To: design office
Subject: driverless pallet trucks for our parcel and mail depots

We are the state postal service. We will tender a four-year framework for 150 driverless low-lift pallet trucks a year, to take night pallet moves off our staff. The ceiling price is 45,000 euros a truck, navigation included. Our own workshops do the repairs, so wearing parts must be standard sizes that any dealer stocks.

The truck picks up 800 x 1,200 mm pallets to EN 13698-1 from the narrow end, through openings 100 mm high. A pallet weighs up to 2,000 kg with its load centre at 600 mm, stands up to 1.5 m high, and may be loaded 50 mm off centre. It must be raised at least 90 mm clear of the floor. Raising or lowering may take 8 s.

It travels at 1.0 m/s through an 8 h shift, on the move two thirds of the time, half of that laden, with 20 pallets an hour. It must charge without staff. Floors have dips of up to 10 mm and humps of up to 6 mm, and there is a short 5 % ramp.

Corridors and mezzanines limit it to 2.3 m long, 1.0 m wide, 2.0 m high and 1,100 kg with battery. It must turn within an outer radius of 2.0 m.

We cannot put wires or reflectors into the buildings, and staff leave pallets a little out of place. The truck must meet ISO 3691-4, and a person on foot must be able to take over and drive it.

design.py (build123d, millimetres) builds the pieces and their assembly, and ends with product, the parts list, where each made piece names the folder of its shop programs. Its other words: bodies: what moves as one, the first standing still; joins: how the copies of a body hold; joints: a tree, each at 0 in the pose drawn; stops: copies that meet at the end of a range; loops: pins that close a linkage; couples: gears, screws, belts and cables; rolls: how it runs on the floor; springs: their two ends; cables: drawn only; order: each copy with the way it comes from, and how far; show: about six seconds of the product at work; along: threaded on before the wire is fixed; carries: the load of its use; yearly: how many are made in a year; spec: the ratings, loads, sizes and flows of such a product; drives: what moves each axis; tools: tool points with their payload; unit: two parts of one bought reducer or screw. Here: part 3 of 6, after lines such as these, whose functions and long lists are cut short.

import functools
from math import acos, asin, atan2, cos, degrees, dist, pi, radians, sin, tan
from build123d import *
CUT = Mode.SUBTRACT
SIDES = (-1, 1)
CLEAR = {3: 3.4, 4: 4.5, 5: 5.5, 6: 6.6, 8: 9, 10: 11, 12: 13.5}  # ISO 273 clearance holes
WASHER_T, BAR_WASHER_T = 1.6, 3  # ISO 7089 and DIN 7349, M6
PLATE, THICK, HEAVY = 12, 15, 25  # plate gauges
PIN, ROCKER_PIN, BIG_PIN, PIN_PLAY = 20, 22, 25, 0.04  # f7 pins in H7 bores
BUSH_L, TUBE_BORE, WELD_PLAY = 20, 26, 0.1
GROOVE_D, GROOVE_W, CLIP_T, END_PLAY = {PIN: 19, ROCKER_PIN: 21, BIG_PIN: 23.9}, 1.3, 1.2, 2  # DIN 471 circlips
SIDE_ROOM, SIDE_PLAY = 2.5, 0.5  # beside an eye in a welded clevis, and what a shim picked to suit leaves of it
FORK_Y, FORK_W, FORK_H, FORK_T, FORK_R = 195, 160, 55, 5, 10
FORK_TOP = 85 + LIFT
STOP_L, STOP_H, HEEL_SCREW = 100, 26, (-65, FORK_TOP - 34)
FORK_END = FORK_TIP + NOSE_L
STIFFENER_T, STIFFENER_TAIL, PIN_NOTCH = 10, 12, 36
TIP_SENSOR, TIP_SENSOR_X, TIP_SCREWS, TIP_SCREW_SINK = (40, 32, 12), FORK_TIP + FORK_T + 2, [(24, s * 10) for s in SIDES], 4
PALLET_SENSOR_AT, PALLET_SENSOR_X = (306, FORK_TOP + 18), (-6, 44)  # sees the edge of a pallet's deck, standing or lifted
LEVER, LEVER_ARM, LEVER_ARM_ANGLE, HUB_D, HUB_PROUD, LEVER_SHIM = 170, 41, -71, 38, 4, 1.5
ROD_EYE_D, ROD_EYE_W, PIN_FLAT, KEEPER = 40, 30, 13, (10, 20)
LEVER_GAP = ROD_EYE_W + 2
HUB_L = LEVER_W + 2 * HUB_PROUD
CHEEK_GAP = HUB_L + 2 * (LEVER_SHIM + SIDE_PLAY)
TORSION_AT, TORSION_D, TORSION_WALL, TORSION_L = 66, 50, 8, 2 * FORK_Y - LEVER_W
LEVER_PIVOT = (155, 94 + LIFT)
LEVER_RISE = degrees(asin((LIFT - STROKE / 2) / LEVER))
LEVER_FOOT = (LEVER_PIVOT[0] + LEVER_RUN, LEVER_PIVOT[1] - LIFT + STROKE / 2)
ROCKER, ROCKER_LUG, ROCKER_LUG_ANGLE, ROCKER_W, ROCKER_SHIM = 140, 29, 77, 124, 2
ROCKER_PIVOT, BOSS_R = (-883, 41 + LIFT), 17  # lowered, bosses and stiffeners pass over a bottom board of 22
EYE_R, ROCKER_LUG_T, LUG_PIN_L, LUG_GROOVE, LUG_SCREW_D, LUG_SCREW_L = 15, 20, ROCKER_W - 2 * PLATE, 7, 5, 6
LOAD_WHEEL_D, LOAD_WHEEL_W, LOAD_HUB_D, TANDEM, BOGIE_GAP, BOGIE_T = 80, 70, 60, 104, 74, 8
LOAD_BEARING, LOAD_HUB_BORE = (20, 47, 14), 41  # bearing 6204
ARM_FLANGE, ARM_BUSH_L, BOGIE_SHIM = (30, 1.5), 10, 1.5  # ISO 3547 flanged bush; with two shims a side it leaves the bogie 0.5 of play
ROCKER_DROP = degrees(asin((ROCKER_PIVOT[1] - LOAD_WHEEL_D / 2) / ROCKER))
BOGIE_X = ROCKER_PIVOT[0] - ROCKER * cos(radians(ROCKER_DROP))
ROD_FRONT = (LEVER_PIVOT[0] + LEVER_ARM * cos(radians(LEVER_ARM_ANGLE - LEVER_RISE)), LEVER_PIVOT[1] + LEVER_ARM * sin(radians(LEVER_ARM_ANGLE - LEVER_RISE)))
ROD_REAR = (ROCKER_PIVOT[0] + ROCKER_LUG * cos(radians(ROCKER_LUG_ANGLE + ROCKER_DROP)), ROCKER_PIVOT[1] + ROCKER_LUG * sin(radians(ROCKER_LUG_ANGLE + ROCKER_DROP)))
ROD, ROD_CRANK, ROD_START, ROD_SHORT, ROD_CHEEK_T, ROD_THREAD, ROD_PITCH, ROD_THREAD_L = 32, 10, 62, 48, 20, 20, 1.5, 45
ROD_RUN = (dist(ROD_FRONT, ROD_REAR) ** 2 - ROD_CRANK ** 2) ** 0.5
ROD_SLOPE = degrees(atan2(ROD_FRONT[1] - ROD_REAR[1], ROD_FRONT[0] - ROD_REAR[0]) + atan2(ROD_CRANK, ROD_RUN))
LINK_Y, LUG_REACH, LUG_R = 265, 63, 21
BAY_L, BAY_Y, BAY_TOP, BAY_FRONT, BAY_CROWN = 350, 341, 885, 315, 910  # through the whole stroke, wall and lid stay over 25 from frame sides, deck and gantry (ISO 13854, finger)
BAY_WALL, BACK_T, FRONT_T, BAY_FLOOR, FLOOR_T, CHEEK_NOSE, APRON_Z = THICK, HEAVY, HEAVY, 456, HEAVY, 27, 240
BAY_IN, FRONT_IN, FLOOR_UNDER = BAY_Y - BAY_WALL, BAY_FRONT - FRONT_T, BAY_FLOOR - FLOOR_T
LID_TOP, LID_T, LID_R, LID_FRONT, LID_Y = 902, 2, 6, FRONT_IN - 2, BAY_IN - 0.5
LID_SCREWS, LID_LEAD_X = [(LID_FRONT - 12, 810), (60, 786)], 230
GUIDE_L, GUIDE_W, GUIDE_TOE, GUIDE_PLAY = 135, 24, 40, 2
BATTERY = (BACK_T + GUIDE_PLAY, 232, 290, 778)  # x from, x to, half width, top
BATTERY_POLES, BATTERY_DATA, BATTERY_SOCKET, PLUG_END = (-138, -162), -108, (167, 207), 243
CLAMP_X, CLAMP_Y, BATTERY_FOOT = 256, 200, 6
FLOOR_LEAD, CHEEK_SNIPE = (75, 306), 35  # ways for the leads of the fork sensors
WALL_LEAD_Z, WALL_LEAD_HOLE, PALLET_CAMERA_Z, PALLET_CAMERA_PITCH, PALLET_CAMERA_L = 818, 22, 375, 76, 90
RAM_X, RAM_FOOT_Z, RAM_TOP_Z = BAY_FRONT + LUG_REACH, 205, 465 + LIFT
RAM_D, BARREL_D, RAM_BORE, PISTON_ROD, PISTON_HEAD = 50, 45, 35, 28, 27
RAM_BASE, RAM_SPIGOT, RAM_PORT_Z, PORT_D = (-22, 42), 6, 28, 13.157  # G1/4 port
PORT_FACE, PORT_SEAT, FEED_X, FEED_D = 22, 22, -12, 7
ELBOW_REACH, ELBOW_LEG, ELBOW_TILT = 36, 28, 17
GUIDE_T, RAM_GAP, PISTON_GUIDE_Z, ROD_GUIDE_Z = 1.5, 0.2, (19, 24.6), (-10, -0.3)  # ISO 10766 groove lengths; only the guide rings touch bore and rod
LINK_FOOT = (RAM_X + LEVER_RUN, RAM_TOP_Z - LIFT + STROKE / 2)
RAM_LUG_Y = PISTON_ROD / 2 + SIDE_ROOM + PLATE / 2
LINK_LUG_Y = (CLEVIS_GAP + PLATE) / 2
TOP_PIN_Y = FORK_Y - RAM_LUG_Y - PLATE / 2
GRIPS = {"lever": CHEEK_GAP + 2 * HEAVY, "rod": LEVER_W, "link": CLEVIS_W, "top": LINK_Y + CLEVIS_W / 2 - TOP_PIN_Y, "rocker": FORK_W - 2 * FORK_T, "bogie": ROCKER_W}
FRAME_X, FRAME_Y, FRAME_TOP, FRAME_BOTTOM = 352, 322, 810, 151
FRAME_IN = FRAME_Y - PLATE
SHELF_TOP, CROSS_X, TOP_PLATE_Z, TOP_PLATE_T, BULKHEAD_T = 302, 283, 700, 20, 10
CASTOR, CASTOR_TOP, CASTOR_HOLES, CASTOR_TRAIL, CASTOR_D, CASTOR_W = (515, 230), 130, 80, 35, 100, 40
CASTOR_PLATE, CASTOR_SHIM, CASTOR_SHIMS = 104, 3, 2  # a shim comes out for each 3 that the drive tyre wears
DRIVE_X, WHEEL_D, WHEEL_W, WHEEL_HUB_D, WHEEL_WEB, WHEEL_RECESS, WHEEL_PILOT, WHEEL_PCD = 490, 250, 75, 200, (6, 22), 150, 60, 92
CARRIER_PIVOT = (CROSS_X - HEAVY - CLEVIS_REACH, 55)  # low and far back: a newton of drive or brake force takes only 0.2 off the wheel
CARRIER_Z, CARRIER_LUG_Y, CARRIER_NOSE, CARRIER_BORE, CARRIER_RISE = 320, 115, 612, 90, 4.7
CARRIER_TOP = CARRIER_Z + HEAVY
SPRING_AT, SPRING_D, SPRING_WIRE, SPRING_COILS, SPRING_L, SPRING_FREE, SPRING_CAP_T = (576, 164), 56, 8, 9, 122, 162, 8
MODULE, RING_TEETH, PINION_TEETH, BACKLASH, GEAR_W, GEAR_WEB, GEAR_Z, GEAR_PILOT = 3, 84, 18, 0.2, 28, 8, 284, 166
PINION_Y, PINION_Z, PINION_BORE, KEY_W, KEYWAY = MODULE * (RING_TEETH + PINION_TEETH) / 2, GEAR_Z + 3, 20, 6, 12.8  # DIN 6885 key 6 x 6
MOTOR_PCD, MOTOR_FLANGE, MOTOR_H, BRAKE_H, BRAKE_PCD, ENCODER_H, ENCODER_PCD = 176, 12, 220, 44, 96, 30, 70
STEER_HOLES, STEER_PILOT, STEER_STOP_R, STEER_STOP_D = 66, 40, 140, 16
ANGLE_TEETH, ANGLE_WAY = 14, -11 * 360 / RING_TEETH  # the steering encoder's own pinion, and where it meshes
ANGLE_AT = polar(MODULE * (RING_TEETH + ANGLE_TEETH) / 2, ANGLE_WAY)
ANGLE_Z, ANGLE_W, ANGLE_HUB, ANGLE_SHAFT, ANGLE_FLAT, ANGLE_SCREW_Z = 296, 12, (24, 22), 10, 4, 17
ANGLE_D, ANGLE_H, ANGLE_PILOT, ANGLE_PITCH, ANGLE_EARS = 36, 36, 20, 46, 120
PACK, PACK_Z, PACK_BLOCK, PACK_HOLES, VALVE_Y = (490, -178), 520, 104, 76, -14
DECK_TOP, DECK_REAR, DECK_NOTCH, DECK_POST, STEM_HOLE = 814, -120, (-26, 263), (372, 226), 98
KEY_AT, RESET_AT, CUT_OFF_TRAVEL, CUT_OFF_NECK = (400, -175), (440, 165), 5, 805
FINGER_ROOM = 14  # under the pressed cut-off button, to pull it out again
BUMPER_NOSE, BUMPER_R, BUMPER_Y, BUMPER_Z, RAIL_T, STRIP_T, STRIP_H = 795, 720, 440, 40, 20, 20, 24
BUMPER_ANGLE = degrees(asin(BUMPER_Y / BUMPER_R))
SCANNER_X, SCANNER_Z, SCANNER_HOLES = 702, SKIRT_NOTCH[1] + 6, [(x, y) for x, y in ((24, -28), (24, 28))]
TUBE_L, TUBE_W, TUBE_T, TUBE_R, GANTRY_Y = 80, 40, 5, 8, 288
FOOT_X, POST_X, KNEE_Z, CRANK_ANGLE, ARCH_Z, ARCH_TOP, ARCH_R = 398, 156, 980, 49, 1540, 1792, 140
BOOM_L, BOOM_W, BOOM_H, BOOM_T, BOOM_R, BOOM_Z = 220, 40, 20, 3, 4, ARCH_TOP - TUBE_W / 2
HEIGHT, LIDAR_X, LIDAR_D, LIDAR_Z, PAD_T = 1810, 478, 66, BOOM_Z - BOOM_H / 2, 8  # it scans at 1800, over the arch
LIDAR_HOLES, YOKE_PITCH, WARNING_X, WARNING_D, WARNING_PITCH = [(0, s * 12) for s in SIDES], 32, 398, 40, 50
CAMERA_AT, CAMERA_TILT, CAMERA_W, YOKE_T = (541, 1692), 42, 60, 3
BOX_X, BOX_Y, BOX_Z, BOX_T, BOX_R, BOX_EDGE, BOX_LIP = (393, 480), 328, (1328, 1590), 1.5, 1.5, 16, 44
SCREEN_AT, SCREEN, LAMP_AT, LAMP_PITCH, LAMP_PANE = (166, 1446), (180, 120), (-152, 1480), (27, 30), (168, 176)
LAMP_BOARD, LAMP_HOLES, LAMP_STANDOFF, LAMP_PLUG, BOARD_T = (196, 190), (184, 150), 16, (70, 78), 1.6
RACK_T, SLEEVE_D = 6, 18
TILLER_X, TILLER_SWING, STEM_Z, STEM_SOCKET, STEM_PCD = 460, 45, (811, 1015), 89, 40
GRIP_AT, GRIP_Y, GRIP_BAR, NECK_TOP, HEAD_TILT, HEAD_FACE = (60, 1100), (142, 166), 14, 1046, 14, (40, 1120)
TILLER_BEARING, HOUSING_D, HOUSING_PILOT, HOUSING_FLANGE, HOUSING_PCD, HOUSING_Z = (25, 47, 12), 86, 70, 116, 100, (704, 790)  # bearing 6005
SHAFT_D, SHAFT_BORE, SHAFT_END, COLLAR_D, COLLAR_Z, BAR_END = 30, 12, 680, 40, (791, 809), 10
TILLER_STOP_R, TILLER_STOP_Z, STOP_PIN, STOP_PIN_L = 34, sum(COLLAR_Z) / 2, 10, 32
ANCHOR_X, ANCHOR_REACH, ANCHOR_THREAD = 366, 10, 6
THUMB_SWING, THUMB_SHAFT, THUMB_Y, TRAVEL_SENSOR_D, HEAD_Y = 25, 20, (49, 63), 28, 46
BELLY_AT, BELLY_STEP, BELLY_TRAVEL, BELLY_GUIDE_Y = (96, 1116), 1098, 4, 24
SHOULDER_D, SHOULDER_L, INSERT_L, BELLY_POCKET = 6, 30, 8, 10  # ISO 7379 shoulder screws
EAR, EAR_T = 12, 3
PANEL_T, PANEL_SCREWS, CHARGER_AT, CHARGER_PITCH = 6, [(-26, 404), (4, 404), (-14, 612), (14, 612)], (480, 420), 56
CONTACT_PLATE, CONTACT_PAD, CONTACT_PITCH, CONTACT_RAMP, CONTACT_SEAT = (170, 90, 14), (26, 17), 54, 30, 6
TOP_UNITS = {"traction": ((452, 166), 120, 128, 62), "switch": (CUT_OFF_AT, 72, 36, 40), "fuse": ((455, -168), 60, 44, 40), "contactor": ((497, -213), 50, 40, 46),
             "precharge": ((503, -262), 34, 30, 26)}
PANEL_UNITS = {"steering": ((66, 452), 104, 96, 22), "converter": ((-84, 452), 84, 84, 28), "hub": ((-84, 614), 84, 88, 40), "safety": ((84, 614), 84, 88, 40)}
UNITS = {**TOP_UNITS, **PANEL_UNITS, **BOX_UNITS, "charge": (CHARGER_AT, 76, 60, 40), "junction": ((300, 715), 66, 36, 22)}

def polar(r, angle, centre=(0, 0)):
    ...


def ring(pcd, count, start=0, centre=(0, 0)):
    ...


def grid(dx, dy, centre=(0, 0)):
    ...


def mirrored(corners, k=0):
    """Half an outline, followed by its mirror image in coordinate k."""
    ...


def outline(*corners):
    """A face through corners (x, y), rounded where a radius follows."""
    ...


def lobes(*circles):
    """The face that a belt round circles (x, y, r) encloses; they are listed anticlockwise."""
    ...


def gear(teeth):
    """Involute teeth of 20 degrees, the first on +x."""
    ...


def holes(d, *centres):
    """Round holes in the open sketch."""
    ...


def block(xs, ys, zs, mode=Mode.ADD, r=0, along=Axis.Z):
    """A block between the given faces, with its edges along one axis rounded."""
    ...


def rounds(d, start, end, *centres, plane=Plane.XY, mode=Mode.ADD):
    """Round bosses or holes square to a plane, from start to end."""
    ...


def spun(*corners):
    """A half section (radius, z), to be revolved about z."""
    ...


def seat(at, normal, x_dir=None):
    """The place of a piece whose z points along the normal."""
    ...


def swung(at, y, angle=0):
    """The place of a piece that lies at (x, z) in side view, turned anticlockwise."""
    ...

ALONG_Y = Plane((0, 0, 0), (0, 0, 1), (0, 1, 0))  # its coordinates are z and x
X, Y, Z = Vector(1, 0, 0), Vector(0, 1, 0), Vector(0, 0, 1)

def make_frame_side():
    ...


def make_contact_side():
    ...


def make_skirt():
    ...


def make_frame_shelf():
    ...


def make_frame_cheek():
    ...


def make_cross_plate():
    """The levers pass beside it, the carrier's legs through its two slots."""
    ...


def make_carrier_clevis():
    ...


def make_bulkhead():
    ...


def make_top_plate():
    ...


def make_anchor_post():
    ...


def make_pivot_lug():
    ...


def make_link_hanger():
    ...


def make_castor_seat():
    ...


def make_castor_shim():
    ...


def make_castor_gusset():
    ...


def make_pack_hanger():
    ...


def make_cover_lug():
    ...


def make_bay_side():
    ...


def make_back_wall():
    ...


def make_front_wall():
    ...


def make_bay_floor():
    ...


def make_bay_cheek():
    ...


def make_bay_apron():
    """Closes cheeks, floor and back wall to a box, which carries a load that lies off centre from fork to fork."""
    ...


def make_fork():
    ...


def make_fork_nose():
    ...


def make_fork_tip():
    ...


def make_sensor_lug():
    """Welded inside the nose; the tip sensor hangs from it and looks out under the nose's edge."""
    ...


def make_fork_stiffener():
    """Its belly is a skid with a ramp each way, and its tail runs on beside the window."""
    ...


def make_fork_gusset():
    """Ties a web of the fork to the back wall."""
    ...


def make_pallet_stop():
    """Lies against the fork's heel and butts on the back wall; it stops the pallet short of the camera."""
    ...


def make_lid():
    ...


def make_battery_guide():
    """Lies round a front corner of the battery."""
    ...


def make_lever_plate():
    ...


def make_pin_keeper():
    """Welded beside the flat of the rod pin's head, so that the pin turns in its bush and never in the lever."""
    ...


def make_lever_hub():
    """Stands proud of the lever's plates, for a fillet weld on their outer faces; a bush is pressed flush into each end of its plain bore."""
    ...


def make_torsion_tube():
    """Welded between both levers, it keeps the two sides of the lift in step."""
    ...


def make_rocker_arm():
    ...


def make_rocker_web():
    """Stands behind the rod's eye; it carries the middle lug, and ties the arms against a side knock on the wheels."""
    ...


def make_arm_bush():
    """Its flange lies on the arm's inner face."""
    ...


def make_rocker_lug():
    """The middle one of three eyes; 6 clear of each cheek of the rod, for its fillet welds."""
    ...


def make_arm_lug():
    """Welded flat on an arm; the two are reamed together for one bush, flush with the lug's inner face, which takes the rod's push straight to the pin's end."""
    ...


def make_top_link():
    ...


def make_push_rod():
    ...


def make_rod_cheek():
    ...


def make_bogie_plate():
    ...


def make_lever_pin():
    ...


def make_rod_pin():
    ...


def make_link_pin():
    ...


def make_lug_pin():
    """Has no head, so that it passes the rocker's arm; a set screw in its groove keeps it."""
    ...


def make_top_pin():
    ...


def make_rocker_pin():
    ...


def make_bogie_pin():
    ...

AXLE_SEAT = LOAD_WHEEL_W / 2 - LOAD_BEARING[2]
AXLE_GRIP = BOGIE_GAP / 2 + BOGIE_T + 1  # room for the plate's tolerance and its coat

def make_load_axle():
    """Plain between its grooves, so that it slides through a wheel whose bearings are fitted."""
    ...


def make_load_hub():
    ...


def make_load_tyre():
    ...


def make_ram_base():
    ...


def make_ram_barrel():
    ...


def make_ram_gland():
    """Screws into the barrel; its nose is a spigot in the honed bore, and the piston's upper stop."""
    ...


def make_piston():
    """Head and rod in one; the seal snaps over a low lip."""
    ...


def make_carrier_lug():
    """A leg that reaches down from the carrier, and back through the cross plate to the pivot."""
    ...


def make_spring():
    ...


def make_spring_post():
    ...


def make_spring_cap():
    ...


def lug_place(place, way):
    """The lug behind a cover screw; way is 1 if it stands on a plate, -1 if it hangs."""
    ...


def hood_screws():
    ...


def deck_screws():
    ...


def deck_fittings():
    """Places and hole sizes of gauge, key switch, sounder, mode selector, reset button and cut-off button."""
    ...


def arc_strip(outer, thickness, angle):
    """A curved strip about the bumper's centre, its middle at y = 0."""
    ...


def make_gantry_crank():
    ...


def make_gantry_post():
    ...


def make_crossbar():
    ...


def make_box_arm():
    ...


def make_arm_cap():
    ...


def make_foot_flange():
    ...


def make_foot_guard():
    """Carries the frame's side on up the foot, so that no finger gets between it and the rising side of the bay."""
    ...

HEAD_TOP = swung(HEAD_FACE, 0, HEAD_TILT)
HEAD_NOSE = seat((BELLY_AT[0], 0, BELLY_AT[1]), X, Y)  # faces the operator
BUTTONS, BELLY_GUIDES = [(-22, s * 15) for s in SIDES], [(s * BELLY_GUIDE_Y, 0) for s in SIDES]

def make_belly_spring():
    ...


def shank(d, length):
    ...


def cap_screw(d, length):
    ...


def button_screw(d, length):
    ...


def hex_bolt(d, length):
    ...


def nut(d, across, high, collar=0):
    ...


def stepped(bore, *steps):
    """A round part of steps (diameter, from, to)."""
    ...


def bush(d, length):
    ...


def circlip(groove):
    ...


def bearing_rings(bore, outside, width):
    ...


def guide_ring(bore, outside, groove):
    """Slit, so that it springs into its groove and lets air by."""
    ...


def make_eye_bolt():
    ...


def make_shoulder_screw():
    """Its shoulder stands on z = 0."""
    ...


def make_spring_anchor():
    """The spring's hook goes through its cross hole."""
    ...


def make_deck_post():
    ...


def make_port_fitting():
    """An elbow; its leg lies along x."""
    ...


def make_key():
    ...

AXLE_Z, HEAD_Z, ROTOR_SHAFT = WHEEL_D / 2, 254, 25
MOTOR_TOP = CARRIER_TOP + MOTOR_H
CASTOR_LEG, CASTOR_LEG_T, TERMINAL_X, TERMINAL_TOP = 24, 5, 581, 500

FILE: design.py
def make_stator():
    with BuildPart() as part:
        rounds(CARRIER_BORE - 0.1, CARRIER_TOP - 5, CARRIER_TOP)
        rounds(196, CARRIER_TOP, CARRIER_TOP + MOTOR_FLANGE)
        rounds(144, CARRIER_TOP, MOTOR_TOP)
        rounds(156, MOTOR_TOP - 26, MOTOR_TOP)
        for k in range(6):
            rounds(156, CARRIER_TOP + 34 + 26 * k, CARRIER_TOP + 46 + 26 * k)
        block((66, TERMINAL_X - DRIVE_X + 11), (-32, 32), (TERMINAL_TOP - 56, TERMINAL_TOP), r=5, along=Axis.X)
        rounds(91, CARRIER_TOP + 24, MOTOR_TOP - 24, mode=CUT)
        rounds(ROTOR_SHAFT + 0.04, CARRIER_TOP - 5, MOTOR_TOP, mode=CUT)
        rounds(CLEAR[8], CARRIER_TOP, CARRIER_TOP + MOTOR_FLANGE, *ring(MOTOR_PCD, 4, 45), mode=CUT)
        rounds(6, MOTOR_TOP - 14, MOTOR_TOP, *ring(BRAKE_PCD, 3, 60), mode=CUT)
    return part.part


def make_brake():
    with BuildPart() as part:
        rounds(112, 0, BRAKE_H)
        rounds(84, 0, 9, mode=CUT)
        rounds(30, 0, BRAKE_H, mode=CUT)
        rounds(CLEAR[6], 0, BRAKE_H, *ring(BRAKE_PCD, 3, 60), mode=CUT)
        rounds(4, BRAKE_H - 10, BRAKE_H, *ring(ENCODER_PCD, 2, 90), mode=CUT)
    return part.part


def hollow_encoder(d, high, bore, pitch):
    with BuildPart() as part:
        rounds(d, 0, high)
        block((-7, 7), (-pitch / 2 - 6, pitch / 2 + 6), (0, 3), r=5)
        rounds(bore, 0, high, mode=CUT)
        rounds(CLEAR[4], 0, 3, *ring(pitch, 2, 90), mode=CUT)
    return part.part


def make_steering_motor():
    with BuildPart() as part:
        rounds(STEER_PILOT - 0.1, -12, 0)
        block((-41, 41), (-41, 41), (0, 10), r=6)
        rounds(72, 10, 90)
        rounds(66, 90, 190)
        rounds(52, 190, 215)
        rounds(25.04, -12, 40, mode=CUT)
        rounds(34, 20, 30, mode=CUT)
        rounds(CLEAR[6], 0, 10, *grid(STEER_HOLES, STEER_HOLES), mode=CUT)
    return part.part


def make_steering_shaft():
    """From the pinion's underside."""
    face = CARRIER_TOP - PINION_Z
    with BuildPart() as part:
        rounds(PINION_BORE - 0.02, -3.5, -GROOVE_W)
        rounds(GROOVE_D[PIN], -GROOVE_W, 0)
        rounds(PINION_BORE - 0.02, 0, GEAR_W)
        rounds(25, GEAR_W, face + 39)
        rounds(33, face + 20.05, face + 29.95)
        add(make_key(), mode=CUT)
    return part.part


def make_steering_encoder():
    """From its flange; its bearing nose reaches down through the carrier."""
    screws = ring(ANGLE_PITCH, 2, ANGLE_EARS)
    with BuildPart() as part:
        rounds(ANGLE_D, 0, ANGLE_H)
        rounds(ANGLE_PILOT - PIN_PLAY, -HEAVY, 0)
        extrude(lobes(*[(*at, 6) for at in screws]), EAR_T, dir=Z)
        rounds(ANGLE_SHAFT + 0.04, -HEAVY, 20, mode=CUT)
        rounds(17, 6, 12, mode=CUT)
        rounds(CLEAR[4], 0, EAR_T, *screws, mode=CUT)
    return part.part


def make_encoder_shaft():
    """From its pinion's underside."""
    face = CARRIER_TOP - ANGLE_Z
    with BuildPart() as part:
        rounds(ANGLE_SHAFT - 0.02, 0, face + 19)
        rounds(16, face + 6.05, face + 11.95)
        block((ANGLE_FLAT, ANGLE_SHAFT), (-ANGLE_SHAFT, ANGLE_SHAFT), (0, ANGLE_HUB[1]), CUT)
    return part.part


def make_encoder_pinion():
    hub, high = ANGLE_HUB
    with BuildPart() as part:
        extrude(gear(ANGLE_TEETH), ANGLE_W)
        rounds(hub, ANGLE_W, high)
        rounds(ANGLE_SHAFT, 0, high, mode=CUT)
        rounds(5, 0, hub, (0, ANGLE_SCREW_Z), plane=Plane.YZ, mode=CUT)
    return part.part


def make_drive_tyre():
    R, h = WHEEL_D / 2, WHEEL_W / 2
    with BuildPart() as part:
        revolve(spun(*mirrored([(WHEEL_HUB_D / 2 + 0.03, h), (R, h - 2, 6)], 1)))
    return part.part


def make_castor_plate():
    with BuildPart() as part:
        block(*[(-CASTOR_PLATE / 2, CASTOR_PLATE / 2)] * 2, (CASTOR_TOP - 6, CASTOR_TOP), r=10)
        rounds(40, CASTOR_TOP - 12, CASTOR_TOP - 6)
        rounds(52, CASTOR_TOP - 17, CASTOR_TOP - 12)
        rounds(CLEAR[10], CASTOR_TOP - 6, CASTOR_TOP, *grid(CASTOR_HOLES, CASTOR_HOLES), mode=CUT)
    return part.part


def make_castor_fork():
    axle = (-CASTOR_TRAIL, CASTOR_D / 2)
    with BuildPart() as part:
        with BuildSketch(Plane.XZ):
            add(lobes((*axle, 16), (24, 112, 0), (-32, 112, 0)))
            holes(12.2, axle)
        extrude(amount=CASTOR_LEG + CASTOR_LEG_T, both=True)
        block((-99, 99), (-CASTOR_LEG, CASTOR_LEG), (0, 106), CUT)
        rounds(70, 106, CASTOR_TOP - 6.05)
        rounds(40.06, CASTOR_TOP - 12, CASTOR_TOP, mode=CUT)
        rounds(52.1, CASTOR_TOP - 17.1, CASTOR_TOP - 11.95, mode=CUT)
    return part.part


def make_castor_wheel():
    R, h = CASTOR_D / 2, CASTOR_W / 2
    with BuildPart() as part:
        revolve(spun(*mirrored([(9.03, h + 1.7), (17, h + 1.7), (19, 7), (34, 7), (36, h), (R, h, 5)], 1)))
    return part.part


def make_power_pack():
    half = PACK_BLOCK / 2
    with BuildPart() as part:
        block((-49, 49), (-half, half), (-25, 25), r=4)
        rounds(80, 25, 150)
        with BuildSketch(Plane.XZ):
            add(outline((0, -25), (41, -25), (41, -150, 12), (0, -150)))
        revolve()
        rounds(26, 49, 84, (VALVE_Y, 0), plane=Plane.YZ)  # lowering valve
        block((34, 68), (-14, 14), (124, 149), r=3)  # the motor's socket
        rounds(CLEAR[8], -49, 49, *[(s * PACK_HOLES / 2, 0) for s in SIDES], plane=Plane.YZ, mode=CUT)
    return part.part


def make_battery():
    back, front, half, top = BATTERY
    with BuildPart() as part:
        block((back, front), (-half, half), (BAY_FLOOR, top), r=8)
        block((front - 10, CLAMP_X + 16), (-CLAMP_Y - 30, CLAMP_Y + 30), (BAY_FLOOR, BAY_FLOOR + BATTERY_FOOT), r=6)
        rounds(12, BAY_FLOOR, BAY_FLOOR + BATTERY_FOOT, *[(CLAMP_X, s * CLAMP_Y) for s in SIDES], mode=CUT)
        for side in SIDES:
            block((100, 170), (side * (half - 8), side * half), (top, top + 50), r=20, along=Axis.Y)
        rounds(28, -half, half, (135, top + 26), plane=Plane.XZ, mode=CUT)
        block(BATTERY_SOCKET, (-185, BATTERY_DATA + 12), (top, top + 32), r=3)
        for y in BATTERY_POLES:
            add(Pos(0, y, 0) * make_battery_plug(), mode=CUT)
    return part.part


def make_battery_plug():
    top, start = BATTERY[3], sum(BATTERY_SOCKET) / 2
    with BuildPart() as part:
        rounds(20, start, PLUG_END, (0, top + 16), plane=Plane.YZ)
        block((start, BATTERY_SOCKET[1]), (-3, 3), (top + 24, top + 29))
    return part.part


# Keyed sockets: place on the case, the way they face, and the lead's diameter
SOCKET_H = 6
SOCKETS = {
    "traction": {**{name: ((x, 102, z), -Y, d) for name, x, z, d in (("minus", 402, 750, 9), ("safety", 402, 724, 6), ("steering", 428, 731, 10), ("encoder", 472, 729, 5), ("plus", 500, 742, 9))},
                 **{name: ((512, y, z), X, d) for name, y, z, d in (("pump", 113, 720, 10), ("valve", 113, 748, 5), ("U", 132, 720, 7), ("V", 153, 720, 7), ("W", 180, 720, 7), ("charge", 203, 720, 7.5))},
                 "hub": ((404, 116, 762), Z, 6), "converter": ((404, 142, 762), Z, 4.5), "key": ((404, 168, 762), Z, 3)},
    "switch": {"battery": ((442, -115, 740), Z, 9), "out": ((494, -115, 740), Z, 9), "safety": ((456, -97, 730), Y, 4)},
    "fuse": {"in": ((475, -174, 740), Z, 9), "out": ((436, -180, 740), Z, 9), "key": ((446, -154, 740), Z, 4.5), "precharge": ((453, -183, 740), Z, 3)},
    "contactor": {"in": ((488, -220, 746), Z, 9), "out": ((513, -193, 737), Y, 9), "charge": ((513, -193, 714), Y, 7.5), "coil": ((503, -226, 746), Z, 4), "precharge": ((514, -226, 746), Z, 3)},
    "precharge": {name: ((x, y, 726), Z, d) for name, x, y, d in (("fuse", 492, -254, 3), ("coil", 503, -256, 4), ("drives", 514, -256, 3), ("safety", 493, -269, 5))},
    "junction": {**{name: ((FRONT_IN - 22, FLOOR_LEAD[1], z), -X, 4) for name, z in (("left", 694), ("pallet", 715), ("right", 736))}, "safety": ((FRONT_IN - 13, 282, 736), -Y, 6)},
    "charge": {"plus": ((492, 270, 420), -Y, 7.5), "minus": ((468, 270, 420), -Y, 7.5)},
    "steering": {"supply": ((381, 27, 504), Z, 10), "hub": ((384, 18, 480), -Y, 6), "motor": ((390, 102, 484), X, 8), "safety": ((381, 48, 504), Z, 4)},
    "converter": {"key": ((380, -42, 468), Y, 4.5), "minus": ((380, -42, 440), Y, 4.5), "hub": ((396, -110, 470), X, 6)},
    "hub": {**{name: ((x, y, 656), Z, d) for name, x, y, d in (("trunk", 390, -116, 16), ("gauge", 399, -94, 4), ("sounder", 381, -94, 4), ("traction", 380, -58, 6))},
            **{name: ((408, y, z), X, d) for name, y, z, d in (("tiller", -58, 640, 4), ("handlebar", -84, 640, 6), ("down", -84, 614, 4), ("up", -84, 588, 4), ("converter", -110, 588, 6))},
            **{name: ((x, -40, z), Y, d) for name, x, z, d in (("safety", 399, 632, 6), ("battery", 386, 608, 5), ("steering", 384, 582, 6))}},
    "safety": {**{name: ((x, y, 656), Z, d) for name, x, y, d in (("traction", 398, 64, 6), ("coil", 378, 56, 5), ("switch", 378, 74, 4), ("mode", 388, 63, 4), ("reset", 388, 74, 4))},
               **{name: ((408, y, z), X, d) for name, y, z, d in (("enable", 58, 640, 4), ("encoder", 110, 640, 5), ("brake", 110, 614, 5), ("scanner", 88, 586, 6), ("bumper", 112, 586, 4),
                                                                  ("belly", 84, 640, 4), ("forks", 58, 614, 6), ("angle", 74, 586, 5))},
               "steering": ((381, 48, 572), -Z, 4), "hub": ((399, 40, 632), -Y, 6), "left": ((FOOT_X, 128, 646), Y, 4), "right": ((FOOT_X, 128, 624), Y, 4)},
    "computer": {**{name: ((x, -225, z), -Y, d) for name, x, z, d in (("trunk", 418, 1410, 16), ("pallet camera", 426, 1444, 7), ("camera", 422, 1466, 5), ("lidar", 418, 1488, 5), ("warning", 412, 1508, 3))},
                 "screen": ((425, -60, 1394), -Z, 5), "lamp": ((430, LAMP_AT[0] + LAMP_PLUG[0], 1524), Z, 4), "radio": ((414, -35, 1440), Y, 6)},
    "radio": {"computer": ((414, 105, 1440), -Y, 6), "aerial": ((414, 175, 1499), Z, 3)},
}


def electric_unit(name):
    """Its ears lie along x."""
    _, length, width, height = UNITS[name]
    with BuildPart() as part:
        block((-length / 2, length / 2), (-width / 2, width / 2), (0, height), r=4)
        block((-length / 2 - EAR, length / 2 + EAR), (-12, 12), (0, EAR_T), r=3)
        for at, way, d in SOCKETS[name].values():
            add(unit_place(name).inverse() * seat(at, way, Z if way.Z == 0 else X) * Pos(0, 0, SOCKET_H / 2 - 2) * Box(d + 4, d + 4, SOCKET_H + 4, mode=Mode.PRIVATE))
        rounds(CLEAR[5], 0, EAR_T, *[(s * (length + EAR) / 2, 0) for s in SIDES], mode=CUT)
    return part.part


SWITCH_COLLAR, SWITCH_GUIDE = (70, 74), 96


def make_battery_switch():
    low, high = SWITCH_COLLAR
    with BuildPart() as part:
        add(electric_unit("switch"))
        rounds(20, 0, SWITCH_GUIDE)
        rounds(12.1, low - CUT_OFF_TRAVEL, high, mode=CUT)
        rounds(8.06, high, SWITCH_GUIDE, mode=CUT)
    return part.part


def make_cut_off_button():
    """From the shoulder of the switch's plunger."""
    under = DECK_TOP + CUT_OFF_TRAVEL + FINGER_ROOM - CUT_OFF_NECK
    with BuildPart() as part:
        revolve(spun((3, 0), (9, 0), (9, under, 4), (25, under, 1.5), (25, under + 11, 6), (0, under + 11), (0, 14), (3, 14)))
    return part.part


def make_charging_contacts():
    """One pad above the other, so that each collector meets only its own, up a ramp from either end; the screws lie sunk between them."""
    (length, width, thick), (pad, proud) = CONTACT_PLATE, CONTACT_PAD
    with BuildPart() as part:
        block((-length / 2, length / 2), (-width / 2, width / 2), (0, thick))
        for side in SIDES:
            block((-length / 2, length / 2), ((side * CONTACT_PITCH - pad) / 2, (side * CONTACT_PITCH + pad) / 2), (thick, proud))
        with BuildSketch(Plane.XZ):
            add(outline(*mirrored([(length / 2, 0), (length / 2, 3), (length / 2 - CONTACT_RAMP, proud)])))
        extrude(amount=width, both=True, mode=Mode.INTERSECT)
        rounds(23, 1 - PLATE, 0)
        rounds(19, 1 - PLATE, 0, mode=CUT)
        rounds(CLEAR[6], 0, CONTACT_SEAT, *ring(CHARGER_PITCH, 2), mode=CUT)
        rounds(11, CONTACT_SEAT, thick, *ring(CHARGER_PITCH, 2), mode=CUT)
    return part.part


def make_tip_sensor():
    """From its window's lower edge."""
    length, width, height = TIP_SENSOR
    with BuildPart() as part:
        block((0, length), (-width / 2, width / 2), (0, height), r=3)
        rounds(7, 0, 1, *[(s * 6, 5) for s in SIDES], plane=Plane.YZ, mode=CUT)
        rounds(CLEAR[4], 0, height, *TIP_SCREWS, mode=CUT)
        rounds(8, 0, TIP_SCREW_SINK, *TIP_SCREWS, mode=CUT)
    return part.part


def make_lidar():
    R, high = LIDAR_D / 2, HEIGHT - LIDAR_Z
    with BuildPart() as part:
        revolve(spun((0, 0), (R, 0), (R, 28, 2), (R - 4, 28), (R - 4, high - 5), (R, high - 5), (R, high, 3), (0, high)))
        rounds(4, 0, 8, *LIDAR_HOLES, mode=CUT)
    return part.part


def make_warning_lamp():
    """Its spigot takes the lead up into the boom."""
    screws = ring(WARNING_PITCH, 2)
    with BuildPart() as part:
        revolve(spun(*shank(8, PAD_T + BOOM_T), (WARNING_D / 2, 0), (WARNING_D / 2, 20, 14), (0, 20)))
        extrude(lobes(*[(*at, 6) for at in screws]), EAR_T, dir=Z)
        rounds(CLEAR[4], 0, EAR_T, *screws, mode=CUT)
    return part.part


def make_mode_selector():
    with BuildPart() as part:
        add(knob(30, 12, 22, 24, 3))
        block((-10, 10), (-2, 2), (8, 28), r=4, along=Axis.Y)
    return part.part


def make_scanner():
    with BuildPart() as part:
        with BuildSketch():
            add(outline(*mirrored([(-46, 52, 6), (50, 52, 40)], 1)))
        extrude(amount=84)
        rounds(5, 0, 10, *SCANNER_HOLES, mode=CUT)
    return part.part


def make_scanner_window():
    with BuildPart() as part:
        revolve(spun((0, 0), (36, 0), (46, 36), (46, 48, 6), (0, 48)))
    return part.part


def make_bumper_strip():
    with BuildPart() as part:
        with BuildSketch():
            add(arc_strip(BUMPER_R, STRIP_T, BUMPER_ANGLE))
        extrude(amount=STRIP_H / 2, both=True)
        fillet([e for e in part.edges().filter_by(GeomType.CIRCLE) if e.radius > BUMPER_R - 1], 9)
    return part.part


def make_obstacle_camera():
    with BuildPart() as part:
        block((-36, 52), (-CAMERA_W / 2, CAMERA_W / 2), (-40, 40), r=5, along=Axis.X)
        rounds(24, 50, 52, (0, -17), (0, 17), plane=Plane.YZ, mode=CUT)
        for side in SIDES:
            rounds(6, side * (CAMERA_W / 2 - 10), side * CAMERA_W / 2, plane=Plane.XZ, mode=CUT)
    return part.part

def make_pallet_camera():
    with BuildPart() as part:
        block((-4, 0), (-46, 46), (-32, 32), r=10, along=Axis.X)
        block((-PALLET_CAMERA_L, -4), (-29, 29), (-38, 38), r=8, along=Axis.X)
        rounds(14, -PALLET_CAMERA_L, 3 - PALLET_CAMERA_L, *grid(18, 40), plane=Plane.YZ, mode=CUT)
        rounds(CLEAR[6], -4, 0, *[(s * PALLET_CAMERA_PITCH / 2, 0) for s in SIDES], plane=Plane.YZ, mode=CUT)
    return part.part


def make_screen():
    wide, high = SCREEN[0] / 2 - 0.2, SCREEN[1] / 2 - 0.2
    with BuildPart() as part:
        block((0, 3), (-wide - 5, wide + 5), (-high - 5, high + 5), r=5, along=Axis.X)
        block((-36, 0), (-wide, wide), (-high, high), r=3, along=Axis.X)
        for side in SIDES:
            block((-BOX_T - 5, -BOX_T), (-40, 40), (side * high, side * (high + 0.95)))
    return part.part


def make_stop_button():
    with BuildPart() as part:
        revolve(spun((0, -42), (11, -42), (11, 0), (15, 0), (15, 5), (11, 7), (11, 14), (20, 15), (20, 22, 3), (12, 28, 12), (0, 28)))
    return part.part


def knob(d, high, stem, deep, edge):
    """A round unit for a panel hole."""
    with BuildPart() as part:
        revolve(spun((0, -deep), (stem / 2, -deep), (stem / 2, 0.6), (d / 2, 0.6), (d / 2, high, edge), (0, high)))
    return part.part


def make_gauge():
    with BuildPart() as part:
        revolve(spun((0, -26), (25, -26), (25, 0.3), (36, 0.3), (34, 7, 2), (28, 7), (25, 1), (0, 1)))
    return part.part


def make_belly_switch():
    with BuildPart() as part:
        add(stepped(0, (11.8, -10, 0), (12.8, -5.6, -4.1), (16, 0, 2)))
        rounds(9.1, -4 - BELLY_TRAVEL, -2, mode=CUT)
        rounds(7.94, -2, 2, mode=CUT)
    return part.part


def make_boom_plug():
    with BuildPart() as part:
        block((-BOOM_H / 2, BOOM_H / 2), (-BOOM_W / 2, BOOM_W / 2), (0, 2), r=BOOM_R)
        block((BOOM_T - BOOM_H / 2 - 0.2, BOOM_H / 2 - BOOM_T + 0.2), (BOOM_T - BOOM_W / 2 - 0.2, BOOM_W / 2 - BOOM_T + 0.2), (-8, 0), r=BOOM_R - BOOM_T)
        rounds(5.5, -8, 2, (0, 0), (0, -10), mode=CUT)
    return part.part


def make_thumb_switch():
    with BuildPart() as part:
        with BuildSketch():
            add(lobes((0, 0, 21), (26, 0, 7)))
            add(lobes((0, 0, 21), (-26, 0, 7)))
            holes(THUMB_SHAFT, (0, 0))
        extrude(amount=THUMB_Y[1] - THUMB_Y[0])
    return part.part


def make_travel_sensor():
    """A cartridge; two pads reach through windows of its hollow shaft, stand on the grip bar and end the shaft's swing."""
    R = TRAVEL_SENSOR_D / 2
    with BuildPart() as part:
        add(stepped(THUMB_SHAFT + 0.1, (2 * R, -HEAD_Y - 1.6, HEAD_Y), (2 * R + 1.4, -HEAD_Y - 1.6, -HEAD_Y - 0.1), (2 * R + 5, HEAD_Y, HEAD_Y + 2)))
        block((-R - 1.5, 1 - R), (-2, 2), (HEAD_Y - 8, HEAD_Y))
        for way in (0, 180):
            extrude(outline((0, 0), *[polar(R - 2, way + turn) for turn in (-30, 0, 30)]), 8, both=True)
        rounds(GRIP_BAR + 0.04, -9, 9, mode=CUT)
    return part.part


def make_thumb_shaft():
    with BuildPart() as part:
        add(stepped(GRIP_BAR + 0.6, (THUMB_SHAFT, -THUMB_Y[1], THUMB_Y[1])))
        for way in (0, 180):
            extrude(outline((0, 0), *[polar(THUMB_SHAFT, way + s * (30 + THUMB_SWING)) for s in (-1, 0, 1)]), 8.1, both=True, mode=CUT)
    return part.part


PALLET_X, PALLET_Y, PALLET_ENTRY, PALLET_BOARD, PALLET_RUNNER = (-850, -130), 500, 100, 20, 80
CRATE = ((-740, -230), (-500, 420), 300)


def make_pallet():
    """From the underside of its boards."""
    rear, front = PALLET_X
    with BuildPart() as part:
        for y in (PALLET_RUNNER / 2 - PALLET_Y, 0, PALLET_Y - PALLET_RUNNER / 2):
            for x in (rear, front - 130):
                block((x, x + 130), (y - PALLET_RUNNER / 2, y + PALLET_RUNNER / 2), (-PALLET_ENTRY, 0))
            block(PALLET_X, (y - PALLET_RUNNER / 2, y + PALLET_RUNNER / 2), (-PALLET_BOARD, 0))
        for k in range(6):
            x = rear + k * (front - rear - 100) / 5
            block((x, x + 100), (-PALLET_Y, PALLET_Y), (0, PALLET_BOARD))
    return part.part


def make_carton():
    with BuildPart() as part:
        block(CRATE[0], CRATE[1], (0, CRATE[2]), r=4, along=Axis.Y)
        block(*[(a + 6, b - 6) for a, b in (*CRATE[:2], (0, CRATE[2]))], CUT)
    return part.part


# Where the copies stand

FORKS = [s * FORK_Y for s in SIDES]
DRIVE, TILLER, BAR = Pos(DRIVE_X, 0, 0), Pos(TILLER_X, 0, 0), Pos(TILLER_X + GRIP_AT[0], 0, GRIP_AT[1])
WHEEL = Pos(DRIVE_X, 0, AXLE_Z) * ALONG_Y.location
STEER = Pos(DRIVE_X, PINION_Y, PINION_Z) * Rot(0, 0, -90 + 180 / PINION_TEETH)
ENCODER_PINION = DRIVE * Pos(*ANGLE_AT, ANGLE_Z) * Rot(0, 0, ANGLE_WAY + 180 / ANGLE_TEETH)
TIP_SENSORS = [Pos(TIP_SENSOR_X, y, FORK_TOP - FORK_H) for y in FORKS]
CAMERA = swung(CAMERA_AT, 0, -CAMERA_TILT)
CRANK = swung((FOOT_X, KNEE_Z), 0, CRANK_ANGLE)
HEAD, NOSE = TILLER * HEAD_TOP, TILLER * HEAD_NOSE
RACK_X, PANEL_X = BOX_X[0] + BOX_T + RACK_T, FRAME_X + BULKHEAD_T + PANEL_T
LEVERS = [swung(LEVER_PIVOT, y, -LEVER_RISE) for y in FORKS]
ROCKERS = [swung(ROCKER_PIVOT, y, ROCKER_DROP) for y in FORKS]
RODS = [swung(ROD_FRONT, y, ROD_SLOPE) for y in FORKS]
RAMS = [Pos(RAM_X, y, 0) for y in FORKS]
ELBOWS = [seat((RAM_X + PORT_FACE, s * FORK_Y, RAM_FOOT_Z + RAM_PORT_Z), X, (0, *polar(1, 90 - s * ELBOW_TILT))) for s in SIDES]
ANCHORS = [seat((ANCHOR_X, 0, TILLER_STOP_Z), X, Y), seat((TILLER_X - COLLAR_D / 2, 0, TILLER_STOP_Z), -X, Y)]
BELLY_SEATS = [NOSE * Pos(*at, -BELLY_POCKET) for at in BELLY_GUIDES]
BOGIE_AT = (BOGIE_X, LOAD_WHEEL_D / 2)
LOAD_WHEELS = [(BOGIE_X + s * TANDEM / 2, y, LOAD_WHEEL_D / 2) for y in FORKS for s in SIDES]
CASTORS = [Pos(CASTOR[0], s * CASTOR[1], 0) for s in SIDES]
CASTOR_AXLES = [(CASTOR[0] - CASTOR_TRAIL, s * CASTOR[1], CASTOR_D / 2) for s in SIDES]
SPRINGS = [(SPRING_AT[0], s * SPRING_AT[1]) for s in SIDES]


def across(at, y, way=1):
    """A place at (x, z) in side view whose z points along y."""
    return seat((at[0], y, at[1]), Y * way, Z)


def pin_places(kind, *spots):
    """A pin's place under its head, for each spot (point, y of the middle), right side then left; its tail points outward."""
    return [across(at, s * (y - GRIPS[kind] / 2), s) for at, y in spots for s in SIDES]


PINS = {"lever": pin_places("lever", (LEVER_PIVOT, FORK_Y), (LEVER_FOOT, FORK_Y), ((RAM_X, RAM_FOOT_Z), FORK_Y)),
        "rod": [place * Rot(0, 0, s * (90 + LEVER_RISE)) for place, s in zip(pin_places("rod", (ROD_FRONT, FORK_Y)), SIDES)],
        "link": pin_places("link", (LINK_FOOT, LINK_Y), (CARRIER_PIVOT, CARRIER_LUG_Y)),
        "top": pin_places("top", ((RAM_X, RAM_TOP_Z), TOP_PIN_Y + GRIPS["top"] / 2)),
        "rocker": pin_places("rocker", (ROCKER_PIVOT, FORK_Y)), "bogie": pin_places("bogie", (BOGIE_AT, FORK_Y))}


def clip_places(*kinds):
    return [place * Pos(0, 0, GRIPS[kind] + END_PLAY + 0.05) for kind in kinds for place in PINS[kind]]


def ends(place, reach):
    """Two places that face outward, reach to each side of a place."""
    return [place * Rot(90 - 90 * s, 0, 0) * Pos(0, 0, reach) for s in SIDES]


def unit_place(name):
    (u, v), *_ = UNITS[name]
    if name in TOP_UNITS:
        return Pos(u, v, TOP_PLATE_Z)
    if name == "charge":
        return seat((u, FRAME_IN, v), -Y, X)
    if name == "junction":
        return seat((FRONT_IN, u, v), -X, Z)
    return seat((PANEL_X if name in PANEL_UNITS else RACK_X, u, v), X, Z)


def on_y(point):
    return across(point[::2], point[1])


if __name__ == "__main__":
    cover_screws = hood_screws() + deck_screws()
    gauge_place, key_place, sounder_place, selector_place, reset_place, _ = [place for place, _ in deck_fittings()]
    load_inner, load_outer = bearing_rings(*LOAD_BEARING)
    tiller_inner, tiller_outer = bearing_rings(*TILLER_BEARING)
    (frame_cheek, frame_shelf, pivot_lug, link_hanger, castor_seat, castor_gusset, cover_lug, bay_side, bay_cheek, fork, fork_nose, fork_tip, fork_stiffener) = (
        make_frame_cheek(), make_frame_shelf(), make_pivot_lug(), make_link_hanger(), make_castor_seat(), make_castor_gusset(), make_cover_lug(),
        make_bay_side(), make_bay_cheek(), make_fork(), make_fork_nose(), make_fork_tip(), make_fork_stiffener())
    (lever_plate, lever_hub, top_link, push_rod, rod_cheek, rocker_arm, rocker_lug, bogie_plate, load_axle, load_hub, load_tyre) = (
        make_lever_plate(), make_lever_hub(), make_top_link(), make_push_rod(), make_rod_cheek(), make_rocker_arm(), make_rocker_lug(),
        make_bogie_plate(), make_load_axle(), make_load_hub(), make_load_tyre())
    lug_pin, lever_pin, rod_pin, top_pin, rocker_pin, bogie_pin = make_lug_pin(), make_lever_pin(), make_rod_pin(), make_top_pin(), make_rocker_pin(), make_bogie_pin()
    ram_base, ram_barrel, ram_gland, piston, port_fitting, eye_bolt = make_ram_base(), make_ram_barrel(), make_ram_gland(), make_piston(), make_port_fitting(), make_eye_bolt()
    rocker_web, arm_bush, link_pin, pin_keeper = make_rocker_web(), make_arm_bush(), make_link_pin(), make_pin_keeper()
    sensor_lug, tip_sensor, foot_guard = make_sensor_lug(), make_tip_sensor(), make_foot_guard()
    piston_guide, rod_guide = guide_ring(RAM_BORE - 2 * GUIDE_T, RAM_BORE - 0.08, PISTON_GUIDE_Z), guide_ring(PISTON_ROD + 0.08, PISTON_ROD + 2 * GUIDE_T, ROD_GUIDE_Z)
    carrier_lug, spring, spring_post, spring_cap = make_carrier_lug(), make_spring(), make_spring_post(), make_spring_cap()
    castor_plate, castor_fork, castor_wheel = make_castor_plate(), make_castor_fork(), make_castor_wheel()
    foot_flange, gantry_crank, gantry_post, crossbar, box_arm, arm_cap = make_foot_flange(), make_gantry_crank(), make_gantry_post(), make_crossbar(), make_box_arm(), make_arm_cap()
    stop_button, thumb_switch, deck_post, spring_anchor = make_stop_button(), make_thumb_switch(), make_deck_post(), make_spring_anchor()
    arm_lug, carrier_clevis, castor_shim, pallet_stop, belly_spring, shoulder_screw = make_arm_lug(), make_carrier_clevis(), make_castor_shim(), make_pallet_stop(), make_belly_spring(), make_shoulder_screw()
    fork_gusset, battery_guide, washer = make_fork_gusset(), make_battery_guide(), stepped(6.4, (12, 0, WASHER_T))
    pivot_shim = stepped(PIN + 0.2, (28, 0, SIDE_ROOM - SIDE_PLAY))
    flipped = lambda s: Rot(90 - 90 * s, 0, 0)
    both = [(y, s) for y in FORKS for s in SIDES]

    assembly = Compound(children=[
        Pos(0, PLATE / 2 - FRAME_Y, 0) * make_frame_side(),  # Frame side-1
        Pos(0, FRAME_Y - PLATE / 2, 0) * make_contact_side(),  # Contact side-1
        Location() * make_skirt(),  # Skirt-1
        Pos(CROSS_X, 0, 0) * make_cross_plate(),  # Cross plate-1
        Pos(FRAME_X, 0, 0) * make_bulkhead(),  # Bulkhead-1
        Pos(0, 0, TOP_PLATE_Z) * make_top_plate(),  # Top plate-1
        Pos(PACK[0] - 49, PACK[1], PACK_Z) * make_pack_hanger(),  # Pack hanger-1
        Pos(ANCHOR_X, 0, TOP_PLATE_Z) * make_anchor_post(),  # Anchor post-1
        *[Pos(0, 0, SHELF_TOP - HEAVY / 2) * flipped(s) * frame_shelf for s in SIDES],  # Frame shelf
        *[Pos(0, y + s * (CHEEK_GAP + HEAVY) / 2, 0) * frame_cheek for y, s in both],  # Frame cheek
        *[swung(CARRIER_PIVOT, k * CARRIER_LUG_Y + s * LINK_LUG_Y) * carrier_clevis for k in SIDES for s in SIDES],  # Carrier clevis
        *[swung((RAM_X, RAM_TOP_Z), k * y) * pivot_lug for k in SIDES for y in (FORK_Y - RAM_LUG_Y, FORK_Y + RAM_LUG_Y, LINK_Y - LINK_LUG_Y, LINK_Y + LINK_LUG_Y)],  # Pivot lug
        *[swung(LINK_FOOT, k * LINK_Y + s * LINK_LUG_Y) * link_hanger for k in SIDES for s in SIDES],  # Link hanger
        *[place * Pos(0, 0, FRAME_BOTTOM - THICK) * Rot(0, 0, 90 - 90 * s) * castor_seat for place, s in zip(CASTORS, SIDES)],  # Castor seat
        *[Pos(CASTOR[0], s * FRAME_IN, FRAME_BOTTOM) * Rot(0, 0, 90 - 90 * s) * castor_gusset for s in SIDES],  # Castor gusset
        *[lug_place(place, way) * cover_lug for place, way in zip(cover_screws, (1, 1, -1, -1, 1, 1))],  # Cover lug

        Location() * make_back_wall(),  # Back wall-1
        Pos(BAY_FRONT, 0, 0) * make_front_wall(),  # Front wall-1
        Pos(0, 0, BAY_FLOOR) * make_bay_floor(),  # Bay floor-1
        Pos(LEVER_PIVOT[0] + CHEEK_NOSE, 0, 0) * make_bay_apron(),  # Bay apron-1
        *[Pos(0, s * (BAY_Y - BAY_WALL / 2), 0) * bay_side for s in SIDES],  # Bay side
        *[Pos(0, y + s * (CHEEK_GAP + HEAVY) / 2, 0) * bay_cheek for y, s in both],  # Bay cheek
        *[Pos(0, y, FORK_TOP) * fork for y in FORKS],  # Fork
        *[Pos(FORK_END, y, FORK_TOP) * fork_nose for y in FORKS],  # Fork nose
        *[Pos(FORK_END, y, FORK_TOP) * fork_tip for y in FORKS],  # Fork tip
        *[place * Pos(0, 0, TIP_SENSOR[2]) * sensor_lug for place in TIP_SENSORS],  # Sensor lug
        *[place * tip_sensor for place in TIP_SENSORS],  # Tip sensor
        *[place * seat((*at, TIP_SCREW_SINK), -Z) * cap_screw(4, 16) for place in TIP_SENSORS for at in TIP_SCREWS],  # Tip screw
        seat((0, *PALLET_SENSOR_AT), X) * stepped(0, (18, *PALLET_SENSOR_X)),  # Pallet sensor-1
        *[Pos(0, y + s * (GRIPS["rocker"] - STIFFENER_T) / 2, FORK_TOP) * fork_stiffener for y, s in both],  # Fork stiffener
        *[Pos(0, y + s * (FORK_W + THICK) / 2, 0) * fork_gusset for y, s in both],  # Fork gusset
        *[Pos(0, s * (FORK_Y + (FORK_W + STIFFENER_T) / 2), 0) * pallet_stop for s in SIDES],  # Pallet stop
        *[across(HEEL_SCREW, s * (FORK_Y + FORK_W / 2 + STIFFENER_T), s) * hex_bolt(10, 25) for s in SIDES],  # Heel screw
        *[Pos(BATTERY[1] + GUIDE_PLAY, s * (BATTERY[2] + GUIDE_PLAY), BAY_FLOOR + PLATE / 2) * flipped(s) * battery_guide for s in SIDES],  # Battery guide
        Location() * make_battery(),  # Battery-1
        *[Pos(0, y, 0) * make_battery_plug() for y in BATTERY_POLES],  # Battery plug
        *[Pos(CLAMP_X, s * CLAMP_Y, BAY_FLOOR + BATTERY_FOOT) * hex_bolt(10, 25) for s in SIDES],  # Clamp screw
        Location() * make_lid(),  # Lid-1
        *[across(at, s * (LID_Y - LID_T), -s) * stepped(6, (8.7, -0.9, 0), (11, 0, 4)) for s in SIDES for at in LID_SCREWS],  # Lid nut
        *[across(at, s * BAY_Y, s) * washer for s in SIDES for at in LID_SCREWS],  # Lid washer
        *[across(at, s * (BAY_Y + WASHER_T), s) * button_screw(6, 25) for s in SIDES for at in LID_SCREWS],  # Lid screw
        across((LID_LEAD_X, WALL_LEAD_Z), -LID_Y, -1) * stepped(12, (WALL_LEAD_HOLE + 0.6, -LID_T - 2, 0), (28, 0, 2)),  # Lid grommet-1
        Pos(0, 0, PALLET_CAMERA_Z) * make_pallet_camera(),  # Pallet camera-1
        *[seat((-4, s * PALLET_CAMERA_PITCH / 2, PALLET_CAMERA_Z), -X) * cap_screw(6, 16) for s in SIDES],  # Pallet camera screw
        *[place * stepped(12, (WALL_LEAD_HOLE + 0.6, -TOP_PLATE_T, 0), (28, 0, 2)) for place in (seat((0, 0, WALL_LEAD_Z), -X), seat((FOOT_X, GANTRY_Y, TOP_PLATE_Z - TOP_PLATE_T), -Z), seat((*FLOOR_LEAD, FLOOR_UNDER), -Z))],  # Wall grommet

        *[place * Pos(0, s * (LEVER_GAP + PLATE) / 2, 0) * lever_plate for place in LEVERS for s in SIDES],  # Lever plate
        *[place * Pos(PIN_FLAT + 0.2, 0, 0) * pin_keeper for place in PINS["rod"]],  # Pin keeper
        *[across(at, y) * lever_hub for y in FORKS for at in (LEVER_PIVOT, LEVER_FOOT)],  # Lever hub
        *[across(at, y + s * (HUB_L - BUSH_L) / 2) * bush(BIG_PIN, BUSH_L) for y in FORKS for at in (LEVER_PIVOT, LEVER_FOOT) for s in SIDES],  # Lever bush
        *[place * stepped(BIG_PIN + 0.2, (35, 0, LEVER_SHIM)) for y in FORKS for at in (LEVER_PIVOT, LEVER_FOOT) for place in ends(across(at, y), HUB_L / 2)],  # Lever shim
        across(polar(TORSION_AT, -LEVER_RISE, LEVER_PIVOT), -TORSION_L / 2) * make_torsion_tube(),  # Torsion tube-1
        *[swung((RAM_X, RAM_TOP_Z), s * LINK_Y, -LEVER_RISE) * top_link for s in SIDES],  # Top link
        *[across(at, s * LINK_Y) * bush(PIN, HEAVY) for s in SIDES for at in ((RAM_X, RAM_TOP_Z), LINK_FOOT)],  # Link bush
        *[place * pivot_shim for s in SIDES for place in ends(across(LINK_FOOT, s * LINK_Y), HEAVY / 2)],  # Link shim
        *[place * Pos(-ROD_START, 0, 0) * push_rod for place in RODS],  # Push rod
        *[place * Pos(-ROD_RUN, s * (ROD + ROD_CHEEK_T) / 2, ROD_CRANK) * rod_cheek for place in RODS for s in SIDES],  # Rod cheek
        *[place * eye_bolt for place in RODS],  # Eye bolt
        *[across(ROD_FRONT, y) * bush(BIG_PIN, ROD_EYE_W) for y in FORKS],  # Eye bush
        *[place * seat((-ROD_START, 0, 0), X, Y) * nut(ROD_THREAD, 30, 10) for place in RODS],  # Lock nut
        *[place * rocker_lug for place in ROCKERS],  # Rocker lug
        *[place * Pos(0, s * (LUG_PIN_L - PLATE) / 2, 0) * arm_lug for place in ROCKERS for s in SIDES],  # Arm lug
        *[place * rocker_web for place in ROCKERS],  # Rocker web
        *[place * Pos(0, s * (ROCKER_W - PLATE) / 2, 0) * rocker_arm for place in ROCKERS for s in SIDES],  # Rocker arm
        *[across(ROCKER_PIVOT, y + s * ((LUG_PIN_L + BUSH_L) / 2 - PLATE)) * bush(ROCKER_PIN, BUSH_L) for y, s in both],  # Rocker bush
        *[place * stepped(ROCKER_PIN + 0.2, (32, 0, ROCKER_SHIM)) for y in FORKS for place in ends(across(ROCKER_PIVOT, y), ROCKER_W / 2)],  # Rocker shim
        *[across(ROD_REAR, y + s * (ROD + ROD_CHEEK_T) / 2) * bush(PIN, ROD_CHEEK_T) for y, s in both],  # Lug bush
        *[across(BOGIE_AT, y + s * (ROCKER_W / 2 - PLATE), s) * arm_bush for y, s in both],  # Arm bush
        *[across(BOGIE_AT, y + s * (BOGIE_GAP / 2 + BOGIE_T + n * BOGIE_SHIM), s) * stepped(PIN + 0.2, (28, 0, BOGIE_SHIM)) for y, s in both for n in (0, 1)],  # Bogie shim
        *[swung(BOGIE_AT, y + s * (BOGIE_GAP + BOGIE_T) / 2) * bogie_plate for y, s in both],  # Bogie plate
        *[on_y(at) * load_axle for at in LOAD_WHEELS],  # Load axle
        *[on_y(at) * load_hub for at in LOAD_WHEELS],  # Load hub
        *[on_y(at) * load_tyre for at in LOAD_WHEELS],  # Load tyre
        *[place * load_inner for at in LOAD_WHEELS for place in ends(on_y(at), AXLE_SEAT)],  # Wheel bearing inner
        *[place * load_outer for at in LOAD_WHEELS for place in ends(on_y(at), AXLE_SEAT)],  # Wheel bearing outer
        *[place * stepped(PIN + 0.2, (28, 0, (BOGIE_GAP - LOAD_WHEEL_W) / 2)) for at in LOAD_WHEELS for place in ends(on_y(at), LOAD_WHEEL_W / 2)],  # Wheel spacer
        *[place * circlip(GROOVE_D[PIN]) for at in LOAD_WHEELS for place in ends(on_y(at), AXLE_GRIP + 0.05)],  # Axle circlip
        *[place * lever_pin for place in PINS["lever"]],  # Lever pin
        *[place * rocker_pin for place in PINS["rocker"]],  # Rocker pin
        *[place * rod_pin for place in PINS["rod"]],  # Rod pin
        *[place * link_pin for place in PINS["link"]],  # Link pin
